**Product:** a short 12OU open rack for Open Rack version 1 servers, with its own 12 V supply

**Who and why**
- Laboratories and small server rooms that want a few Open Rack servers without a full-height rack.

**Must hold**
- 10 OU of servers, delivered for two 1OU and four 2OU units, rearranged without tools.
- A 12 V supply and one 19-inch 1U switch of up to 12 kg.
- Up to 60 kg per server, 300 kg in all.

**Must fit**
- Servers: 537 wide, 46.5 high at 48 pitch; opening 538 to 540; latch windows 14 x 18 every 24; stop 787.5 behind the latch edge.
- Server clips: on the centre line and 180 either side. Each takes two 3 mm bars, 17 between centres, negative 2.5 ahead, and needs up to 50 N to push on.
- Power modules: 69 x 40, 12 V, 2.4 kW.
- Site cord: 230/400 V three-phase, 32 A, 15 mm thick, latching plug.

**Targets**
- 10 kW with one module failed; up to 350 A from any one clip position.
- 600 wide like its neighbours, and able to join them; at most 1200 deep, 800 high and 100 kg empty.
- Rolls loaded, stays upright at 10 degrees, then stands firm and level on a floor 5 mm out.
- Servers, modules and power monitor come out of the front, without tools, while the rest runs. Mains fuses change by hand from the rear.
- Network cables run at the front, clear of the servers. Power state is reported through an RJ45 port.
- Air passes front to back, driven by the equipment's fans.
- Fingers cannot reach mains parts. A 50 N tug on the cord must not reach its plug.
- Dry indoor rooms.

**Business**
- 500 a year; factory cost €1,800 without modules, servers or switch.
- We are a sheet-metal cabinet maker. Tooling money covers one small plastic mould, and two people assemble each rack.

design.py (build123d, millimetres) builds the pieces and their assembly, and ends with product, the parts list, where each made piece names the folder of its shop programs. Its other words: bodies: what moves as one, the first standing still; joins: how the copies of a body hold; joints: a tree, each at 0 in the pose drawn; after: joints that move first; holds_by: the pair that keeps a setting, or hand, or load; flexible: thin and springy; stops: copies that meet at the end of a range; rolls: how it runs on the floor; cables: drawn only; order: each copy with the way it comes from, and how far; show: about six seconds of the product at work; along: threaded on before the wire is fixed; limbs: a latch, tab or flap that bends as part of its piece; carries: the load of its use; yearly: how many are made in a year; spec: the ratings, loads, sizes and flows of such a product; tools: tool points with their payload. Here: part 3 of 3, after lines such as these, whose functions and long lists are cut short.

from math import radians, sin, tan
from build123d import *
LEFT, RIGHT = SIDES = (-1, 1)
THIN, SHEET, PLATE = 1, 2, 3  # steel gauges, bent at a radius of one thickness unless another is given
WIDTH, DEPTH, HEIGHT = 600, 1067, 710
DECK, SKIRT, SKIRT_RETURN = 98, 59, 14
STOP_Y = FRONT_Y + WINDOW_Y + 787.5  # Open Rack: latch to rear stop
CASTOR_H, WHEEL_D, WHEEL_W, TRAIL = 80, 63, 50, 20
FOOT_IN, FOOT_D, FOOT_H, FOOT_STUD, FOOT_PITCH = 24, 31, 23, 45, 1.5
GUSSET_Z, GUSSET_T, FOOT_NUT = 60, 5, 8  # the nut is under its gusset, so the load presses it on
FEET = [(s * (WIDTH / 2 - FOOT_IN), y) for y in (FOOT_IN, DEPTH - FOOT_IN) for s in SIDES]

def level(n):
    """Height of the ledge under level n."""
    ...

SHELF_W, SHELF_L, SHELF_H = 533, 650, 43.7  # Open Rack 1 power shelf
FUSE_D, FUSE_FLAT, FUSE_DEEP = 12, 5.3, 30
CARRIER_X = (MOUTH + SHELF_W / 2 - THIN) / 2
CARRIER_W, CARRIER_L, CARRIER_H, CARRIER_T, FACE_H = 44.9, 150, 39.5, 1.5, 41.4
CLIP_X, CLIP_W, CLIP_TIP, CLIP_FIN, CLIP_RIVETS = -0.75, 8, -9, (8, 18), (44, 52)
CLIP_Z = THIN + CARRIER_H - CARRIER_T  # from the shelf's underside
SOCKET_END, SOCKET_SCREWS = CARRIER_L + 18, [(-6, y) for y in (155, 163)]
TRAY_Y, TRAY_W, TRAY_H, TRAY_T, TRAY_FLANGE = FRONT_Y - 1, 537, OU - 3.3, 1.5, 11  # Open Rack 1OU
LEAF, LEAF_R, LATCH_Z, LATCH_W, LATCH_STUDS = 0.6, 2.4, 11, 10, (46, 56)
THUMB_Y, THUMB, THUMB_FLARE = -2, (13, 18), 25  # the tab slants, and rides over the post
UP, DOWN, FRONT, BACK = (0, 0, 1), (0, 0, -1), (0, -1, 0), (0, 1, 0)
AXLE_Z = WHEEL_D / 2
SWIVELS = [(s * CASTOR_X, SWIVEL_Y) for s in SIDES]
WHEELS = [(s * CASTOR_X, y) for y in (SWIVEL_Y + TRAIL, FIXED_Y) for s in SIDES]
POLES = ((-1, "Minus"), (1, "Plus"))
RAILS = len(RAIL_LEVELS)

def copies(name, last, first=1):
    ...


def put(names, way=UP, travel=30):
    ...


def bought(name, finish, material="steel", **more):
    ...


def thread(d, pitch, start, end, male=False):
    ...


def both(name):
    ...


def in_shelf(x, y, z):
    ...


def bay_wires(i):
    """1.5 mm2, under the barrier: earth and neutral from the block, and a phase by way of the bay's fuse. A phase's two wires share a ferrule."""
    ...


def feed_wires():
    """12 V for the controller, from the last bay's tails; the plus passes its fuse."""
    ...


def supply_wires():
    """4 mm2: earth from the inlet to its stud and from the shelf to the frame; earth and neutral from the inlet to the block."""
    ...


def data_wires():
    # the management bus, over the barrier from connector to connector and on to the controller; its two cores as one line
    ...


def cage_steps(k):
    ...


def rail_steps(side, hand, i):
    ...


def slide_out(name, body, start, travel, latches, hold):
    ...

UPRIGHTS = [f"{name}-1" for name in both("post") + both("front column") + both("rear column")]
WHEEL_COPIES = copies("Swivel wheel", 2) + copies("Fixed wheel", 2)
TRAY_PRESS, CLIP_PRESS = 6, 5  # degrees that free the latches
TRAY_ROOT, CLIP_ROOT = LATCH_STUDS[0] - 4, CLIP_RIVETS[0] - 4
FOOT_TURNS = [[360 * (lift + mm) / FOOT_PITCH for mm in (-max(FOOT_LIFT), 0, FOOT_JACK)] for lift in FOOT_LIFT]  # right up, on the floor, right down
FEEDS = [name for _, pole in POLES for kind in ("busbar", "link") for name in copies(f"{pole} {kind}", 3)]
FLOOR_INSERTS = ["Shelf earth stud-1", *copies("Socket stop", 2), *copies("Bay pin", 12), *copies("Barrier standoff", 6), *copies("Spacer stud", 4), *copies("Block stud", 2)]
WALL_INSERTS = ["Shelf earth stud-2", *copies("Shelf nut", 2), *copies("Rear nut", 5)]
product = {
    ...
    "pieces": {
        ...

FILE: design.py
        "Fuse nut": bought("thin panel nut M12x1, hexagon 14, 2 thick, brass", "nickel", "brass", threads=[thread(12, 1, (0, 0, 0), (0, 0, 2))]),
        **{name: bought(f"insulated ring lug {size}", "tin", "copper, tinned") for name, size in {
            "Earth terminal": "M4, 4-6 mm2", "Frame terminal": "M6, 4-6 mm2", "Feed terminal": "M5, 0.5-1.5 mm2"}.items()},
        "Controller socket": bought("card edge socket, 6 poles, 12 V 3 A, panel mount, float 1", "black plastic", "PBT-GF30 V0", grams=20,
                                    threads=[thread(3, 0.5, (x, y, SHELF_H - 2 * THIN), (x, y, SHELF_H - 2 * THIN - 7)) for x, y in SOCKET_SCREWS]),
        "Network jack": bought("RJ45 jack with magnetics, shielded", "nickel", grams=6),
        "Status LED": bought("LED 3 mm green, in a right-angle holder", "#9fb5a5 plastic", "PA6 V0", grams=0.4),
        # machine screws and nuts go in with thread lock, unless they have a conical or toothed washer
        **{name: {"bought": size, "finish": "blackened steel"} for name, size in {
            "Roof screw": "ISO7380 M5x12", "Deck screw": "ISO7380 M4x8", "Guard screw": "ISO7380 M4x8", "Header screw": "ISO7380 M4x10",
            "Cross bar screw": "ISO7380 M4x10", "Bar end screw": "ISO7380 M4x14", "Castor bolt": "ISO4762 M8x16", "Cage nut": "CLINCH M5",
            "Back nut": "CLINCH M4", "Deck nut": "CLINCH M4", "Bar screw": "TAPPING 3.5x13", "Insulator screw": "TAPPING 3.5x9.5"}.items()},

        **{name: {"bought": size} for name, size in {
            "Earth nut": "ISO4032 M6", "Lock nut": "ISO4035 M10", "Bus nut": "CLINCH M6", "Support stud": "STUD M4x10", "Support nut": "ISO4032 M4",
            "Shelf nut": "CLINCH M4", "Shelf screw": "ISO7380 M4x6", "Rear nut": "CLINCH M3", "Connector screw": "ISO7045 M3x8", "Tail screw": "ISO7380 M5x12",
            "Link bolt": "ISO4017 M6x12", "Inlet screw": "ISO7045 M3x6", "Cover screw": "ISO7380 M3x5", "Shelf earth stud": "STUD M4x8",
            "Shelf earth nut": "ISO4032 M4", "Socket screw": "ISO7380 M3x6", "Socket stop": "STANDOFF M3x6", "Standoff": "STANDOFF M3x6",
            "Board screw": "ISO7045 M3x6", "Handle screw": "ISO7045 M2x5", "Latch rivet": "RIVET 2x2.3", "Catch rivet": "RIVET 2x2",
            "Collector screw": "ISO7380 M6x14", "Cover nut": "CLINCH M3", "Bay pin": "STANDOFF M3x6", "Barrier standoff": "STANDOFF M3x14",
            "Barrier screw": "ISO7380 M3x5", "Spacer stud": "STUD M4x8", "Spacer screw": "ISO7380 M4x10", "Block stud": "STUD M3x8",
            "Block nut": "ISO4032 M3", "Clip nut": "CLINCH M5", "Clip screw": "ISO7380 M5x8",
            "Latch stud": "STUD M3x6", "Latch nut": "ISO4032 M3"}.items()},
    },
    "bodies": {
        "frame": ["Base-1"],
        "tray": ["Switch tray-1", *[f"{name}-1" for name in both("bracket") + both("latch")], *copies("Bracket nut", 6),
                 *copies("Latch stud", 4), *copies("Latch nut", 4)],
        "controller": ["Controller carrier-1", "Controller board-1", "Network jack-1", "Handle-1", "Controller latch-1", *copies("Standoff", 4),
                       *copies("Board screw", 4), *copies("Status LED", 2), *copies("Handle screw", 2), *copies("Latch rivet", 2)],
        **{f"fork {i}": [f"Swivel fork-{i}"] for i in (1, 2)},
        **{f"wheel {i}": [name] for i, name in enumerate(WHEEL_COPIES, 1)},
        **{f"foot {i}": [f"Levelling foot-{i}"] for i in range(1, 5)},
        **{f"lock nut {i}": [f"Lock nut-{i}"] for i in range(1, 5)},
    },
    "joins": [
        # MIG welds of the frame; nuts and stud are resistance welded
        *[[name, "Base-1", "weld"] for name in UPRIGHTS + copies("Castor channel", 2) + copies("Gusset", 4)],
        *[[name, "Roof-1", "weld"] for name in UPRIGHTS + ["Front header-1"]],
        *[[f"{hand} front column-1", other, "weld"] for hand in ("Left", "Right") for other in (f"{hand} post-1", "Front header-1")],
        *[[name, f"Castor channel-{i // 8 + 1}", "weld"] for i, name in enumerate(copies("Castor nut", 16))],
        *[[f"Foot nut-{i}", f"Gusset-{i}", "weld"] for i in range(1, 5)],
        *[[name, both("rear column-1")[i // 3], "weld"] for i, name in enumerate(copies("Column nut", 6))],
        ["Earth stud-1", "Left rear column-1", "weld"],
        # spot welds on the dividers' and brackets' flanges, TIG on tabs and edges, projection welds at the nuts; zinc paint mends the coat
        *[[name, other, "weld"] for name in copies("Divider", 8) for other in ("Shelf lid-1", "Shelf pan-1")],
        ["Shelf lid-1", "Shelf pan-1", "weld"],
        *[[f"{name}-1", "Switch tray-1", "weld"] for name in both("bracket")],
        *[[name, both("bracket-1")[i // 3], "weld"] for i, name in enumerate(copies("Bracket nut", 6))],
        # a rail lies in the columns' slots; its catch only keeps it from sliding forward
        *[[name, f"{hand} rear column-1", "snap"] for hand in ("Left", "Right") for name in copies(f"{hand} catch", RAILS)],
        ["Barrier-2", "Shelf cover-1", "glue"],
        *[[name, f"{'Left' if i < 4 else 'Right'} post-1", "stake"] for i, name in enumerate(copies("Baying nut", 8))],  # set as blind rivets
        # self-clinching nuts, studs and standoffs: the sheet flows into an undercut, so they need no interference
        *[[name, "Base-1", "press"] for name in copies("Deck nut", 6)],
        *[[name, f"Cage-{i // 2 + 1}", "press"] for i, name in enumerate(copies("Cage nut", 6))],
        *[[name, f"Cage-{i // 3 + 1}", "press"] for i, name in enumerate(copies("Back nut", 9))],
        *[[name, f"{POLES[i // 6][1]} busbar-{i % 6 // 2 + 1}", "press"] for i, name in enumerate(copies("Bus nut", 12))],
        *[[name, f"Collector-{i // 6 + 1}", "press"] for i, name in enumerate(copies("Bus nut", 24, 13))],
        *[[name, "Shelf pan-1", "press"] for name in FLOOR_INSERTS + WALL_INSERTS + copies("Cover nut", 2)],
        *[[name, "Fuse box-1", "press"] for name in copies("Cover nut", 4, 3)],
        ["Clip nut-1", "Cord bar-1", "press"],
        *[[name, f"{'Left' if i < 4 else 'Right'} support-1", "press"] for i, name in enumerate(copies("Support stud", 8))],
        *[[name, "Controller carrier-1", "press"] for name in copies("Standoff", 4)],
        *[[name, "Switch tray-1", "press"] for name in copies("Latch stud", 4)],
        *[[name, "Controller board-1", "solder"] for name in ["Network jack-1", *copies("Status LED", 2)]],
    ],
    "joints": [
        slide_out("tray", "tray", [0, TRAY_Y, level(12)], STOP_Y, {"left latch": TRAY_PRESS, "right latch": TRAY_PRESS}, ["Right latch-1", "Right front column-1"]),
        slide_out("controller", "controller", in_shelf(CARRIER_X, 0, THIN), CARRIER_L + 20, {"controller latch": CLIP_PRESS}, ["Controller latch-1", "Shelf lid-1"]),
        *[{"name": f"swivel {i}", "type": "hinge", "on": "frame", "moves": f"fork {i}", "at": [x, y, CASTOR_H], "axis": UP} for i, (x, y) in enumerate(SWIVELS, 1)],
        *[{"name": f"wheel {i}", "type": "hinge", "on": f"fork {i}" if i < 3 else "frame", "moves": f"wheel {i}", "at": [x, y, AXLE_Z], "axis": [1, 0, 0]}
          for i, (x, y) in enumerate(WHEELS, 1)],
        # past the floor, a foot lifts the rack off its castors
        *[joint for i, ((x, y), (up, _, down)) in enumerate(zip(FEET, FOOT_TURNS), 1) for joint in (
            {"name": f"foot {i}", "type": "screw", "on": "frame", "moves": f"foot {i}", "at": [x, y, GUSSET_Z], "axis": DOWN, "pitch": FOOT_PITCH,
             "range": [up, down], "after": {f"lock nut {i}": -up}, "holds_by": [f"Lock nut-{i}", f"Foot nut-{i}"]},
            {"name": f"lock nut {i}", "type": "screw", "on": f"foot {i}", "moves": f"lock nut {i}", "at": [x, y, GUSSET_Z], "axis": DOWN, "pitch": FOOT_PITCH,
             "range": [-down, -up], "after": {f"foot {i}": down}})],
    ],
    "limbs": [  # the leaves bend along their length
        *[{"name": f"{hand.lower()} latch", "of": f"{hand} latch-1", "box": [[-10, THUMB_Y - THUMB[0], -1], [10, TRAY_ROOT, 20]],
           "at": [s * (TRAY_W / 2 - TRAY_T), TRAY_Y + TRAY_ROOT, level(12) + LATCH_Z], "axis": [0, 0, -s], "range": [0, TRAY_PRESS]} for s, hand in zip(SIDES, ("Left", "Right"))],
        {"name": "controller latch", "of": "Controller latch-1", "box": [[-10, CLIP_TIP - 1, -1], [10, CLIP_ROOT, 10]],
         "at": in_shelf(CARRIER_X + CLIP_X, CLIP_ROOT, CLIP_Z), "axis": [1, 0, 0], "range": [0, CLIP_PRESS]},
    ],
    "stops": [{"joint": "tray", "at": 0, "between": ["Switch tray-1", "Right rear column-1"]},
              {"joint": "controller", "at": 0, "between": ["Controller carrier-1", "Controller socket-1"]}],
    "rolls": {"along": FRONT, "wheels": [[f"wheel {i}", name] for i, name in enumerate(WHEEL_COPIES, 1)]},
    "cables": [*[lead for i in range(6) for lead in bay_wires(i)], *feed_wires(), *supply_wires(), *data_wires()],
    "order": [
        put("Base-1"), put(copies("Deck nut", 6), DOWN, 70),
        *[{"group": f"channel {k}", "steps": [put(f"Castor channel-{k}"), put(copies("Castor nut", 8 * k, 8 * k - 7))]} for k in (1, 2)],
        *[put(f"@channel {k}", DOWN, 70) for k in (1, 2)],
        *[{"group": f"gusset {k}", "steps": [put(f"Gusset-{k}"), put(f"Foot nut-{k}", DOWN)]} for k in range(1, 5)],
        *[{"put": [f"@gusset {k}"], "path": [[-x / abs(x) * SKIRT_RETURN, 0, 0], [0, 0, -50]]} for k, (x, y) in enumerate(FEET, 1)],
        *[{"group": f"column {k}", "steps": [put(name), put(copies("Column nut", 3 * k + 3, 3 * k + 1), FRONT)]} for k, name in enumerate(UPRIGHTS[4:])],
        put("@column 0"), put("@column 1"), put(UPRIGHTS[2:4]), put("Earth stud-1", (1, 0, 0)), put("Front header-1", UP, 50), put(UPRIGHTS[:2]), put("Roof-1", UP, 50),
        *[put([f"Swivel plate-{k}", f"Swivel fork-{k}", f"Swivel wheel-{k}"], DOWN, 60) for k in (1, 2)],
        *[put([f"Fixed castor-{k}", f"Fixed wheel-{k}"], DOWN, 60) for k in (1, 2)],
        put(copies("Castor bolt", 16), DOWN, 90),
        put(copies("Lock nut", 4), DOWN), put(copies("Levelling foot", 4), DOWN, 70),
        put(copies("Baying nut", 8), FRONT), put(copies("Baying plate", 2), FRONT), put(copies("Baying screw", 4), FRONT),
        *[step for k in range(3) for step in cage_steps(k)],
        put(copies("Bond washer", 6)), put(copies("Deck screw", 6)), put(copies("Roof screw", 6)),
        put(["Cross bar-1", "Rear header-1"], BACK), put(copies("Bond washer", 12, 7), BACK),
        put(copies("Cross bar screw", 3) + copies("Bar end screw", 2) + copies("Header screw", 4), BACK),
        *[step for k, (s, hand) in enumerate(zip(SIDES, ("Left", "Right"))) for step in (
            {"group": f"support {k}", "steps": [put(f"{hand} support-1"), put(copies("Support stud", 4 * k + 4, 4 * k + 1), (-s, 0, 0))]},
            {"put": [f"@support {k}"], "path": [[-s * 10, 0, 0], [0, -900, 0]]},
            *[put(copies(name, 4 * k + 4, 4 * k + 1), (s, 0, 0), 40) for name in ("Toothed washer", "Support nut")])],
        {"group": "lid", "steps": [put("Shelf lid-1"), put(copies("Divider", 8), DOWN, 50)]},
        *[{"group": f"collector {k}", "steps": [put(f"Collector-{k}"), put(copies("Bus nut", 6 * k + 12, 6 * k + 7), DOWN)]} for k in (1, 2)],
        {"group": "backplane", "steps": [put("Backplane-1"), put(copies("Module connector", 6), FRONT, 80), put(copies("Connector screw", 12), BACK)]},
        {"group": "fuse box", "steps": [put("Fuse box-1"), put(copies("Cover nut", 4, 3), DOWN, 10), put(copies("Mains fuse", 6), BACK, 40),
                                        put(copies("Fuse nut", 6), FRONT, FUSE_DEEP)]},
        {"group": "cover", "steps": [put("Shelf cover-1"), put("Barrier-2", DOWN)]},
        {"group": "shelf", "steps": [
            put("Shelf pan-1"), put(WALL_INSERTS, FRONT), put(FLOOR_INSERTS, DOWN), put(copies("Cover nut", 2), DOWN, 10), put("@lid", UP, 50),
            put("Controller socket-1", FRONT, 180), put(copies("Socket screw", 2)),
            put([*copies("Link grommet", 6), "Wire grommet-1", "Mains inlet-1", "Controller fuse-1"], BACK, 40), put(copies("Inlet screw", 2), BACK),
            put("Fuse nut-7", FRONT, FUSE_DEEP), put("@fuse box", BACK), put(copies("Cover screw", 2), BACK, 140),
            {"put": ["Terminal block-1"], "path": [[0, 0, 8], [15, 0, 0], [0, 0, 40]]},
            *[put(names, UP, 50) for names in (copies("Block nut", 2), "Earth terminal-1", "Toothed washer-9", "Shelf earth nut-1",
                                               copies("Minus spacer", 2) + copies("Plus spacer", 2), "Barrier-1", copies("Barrier screw", 6), "@backplane")],
            put("@collector 2"), put("@collector 1"), put(copies("Feed terminal", 2)), put(copies("Tail washer", 12)), put(copies("Tail screw", 12) + copies("Spacer screw", 4)),
            put(copies("Minus link", 3) + copies("Plus link", 3), BACK, 90), put(copies("Conical washer", 24, 13)), put(copies("Collector screw", 12)),
            put("@cover"), put("Cover screw-3", BACK), put(copies("Cover screw", 7, 4)),
            *[put(name, BACK) for name in ("Earth terminal-2", "Toothed washer-10", "Shelf earth nut-2")]]},
        put("@shelf", FRONT, 1050), put(copies("Shelf screw", 2), BACK),
        *[put(name, (1, 0, 0)) for name in ("Earth nut-1", "Frame terminal-1", "Conical washer-25", "Earth nut-2")],
        *[put(copies(name, 6 * k + 6, 6 * k + 1), (s, 0, 0)) for k, s in enumerate(SIDES) for name in ("Conical washer", "Link bolt")],
        {"group": "cord bar", "steps": [put("Cord bar-1"), put("Clip nut-1"), put("Cord clip-1", DOWN), put("Clip screw-1", DOWN)]},
        put(copies("Joint guard", 3), BACK, 80), put(copies("Bond washer", 18, 13), BACK), put("@cord bar", BACK, 40), put(copies("Guard screw", 6), BACK),
        *[step for s, hand in zip(SIDES, ("Left", "Right")) for i in range(1, RAILS + 1) for step in rail_steps(s, hand, i)],
        {"group": "board", "steps": [put("Controller board-1"), put(["Network jack-1", *copies("Status LED", 2)])]},
        {"group": "controller", "steps": [
            put("Controller carrier-1"), put(copies("Standoff", 4), DOWN), put("Handle-1", FRONT), put(copies("Handle screw", 2), BACK, 15),
            {"put": ["Controller latch-1"], "path": [[0, 0, -5], [0, 40, 0], [-40, 0, 0]]}, put(copies("Latch rivet", 2)),
            {"put": ["@board"], "path": [[0, 3.5, 0], [0, 0, 3], [0, 160, 0]]}, put(copies("Board screw", 4), UP, 45)]},
        put("@controller", FRONT, 370),
        *[{"group": f"bracket {k}", "steps": [put(name), put(copies("Bracket nut", 3 * k + 3, 3 * k + 1), BACK)]} for k, name in enumerate(both("bracket-1"))],
        {"group": "tray", "steps": [
            put("Switch tray-1"), put(copies("Latch stud", 2), (-1, 0, 0)), put(copies("Latch stud", 4, 3), (1, 0, 0)), put("@bracket 0", FRONT), put("@bracket 1", FRONT),
            *[step for k, (s, hand) in enumerate(zip(SIDES, ("Left", "Right"))) for step in (
                {"put": [f"{hand} latch-1"], "path": [[-s * 5.5, 0, 0], [0, -70, 0]]}, put(copies("Latch nut", 2 * k + 2, 2 * k + 1), (-s, 0, 0)))]]},
        put("@tray", FRONT, 1000),
    ],
    "show": [
        {"move": {"roll": 150}, "seconds": 1},
        {"move": {f"foot {i}": floor for i, (_, floor, _) in enumerate(FOOT_TURNS, 1)}, "seconds": 0.8},
        {"move": {f"lock nut {i}": -floor for i, (_, floor, _) in enumerate(FOOT_TURNS, 1)}, "seconds": 0.5},
        {"move": {"left latch": TRAY_PRESS, "right latch": TRAY_PRESS, "controller latch": CLIP_PRESS}, "seconds": 0.3},
        {"move": {"tray": 380, "controller": 110}, "seconds": 1.3},
        {"move": {"tray": 0, "controller": 0}, "seconds": 1.3},
        {"move": {"left latch": 0, "right latch": 0, "controller latch": 0}, "seconds": 0.3},
        {"light": True, "seconds": 0.7},
    ],
    "carries": [{"on": [f"Left rail-{i}", f"Right rail-{i}"], "newtons": 700} for i in range(1, RAILS)]  # each pair's rating; all together stay within rated_kg
               + [{"on": ["Switch tray-1"], "newtons": 150}],
    "spec": {
        "size": [WIDTH, DEPTH, HEIGHT], "rated_kg": 300,
        "volts": 230, "watts": 14400,  # three phases of 22 A, 400 V between them; the watts are the 12 V output of six modules (12000 with one as a spare)
        # the bay lies between the columns that stand on the base, and the brackets are 19-inch posts one U high
        "mates": [["Base-1", "open rack frame"], ["Switch tray-1", "open rack 1OU"], ["Right bracket-1", "rack 19 rail"], ["Network jack-1", "RJ45 jack"]],
        "swap": {"pull": FRONT, "grip": "Handle-1", "release": "controller latch", "tools": False},
        "air": {"in": FRONT, "watts": 14400, "rise": 15},  # the servers' heat, moved by their own fans
        "amps": {**dict.fromkeys(FEEDS, 400), **dict.fromkeys(copies("Collector", 2), 600)},  # a collector carries most with four bays fitted side by side
        "live": dict.fromkeys(FEEDS + copies("Collector", 2), 12),
    },
}
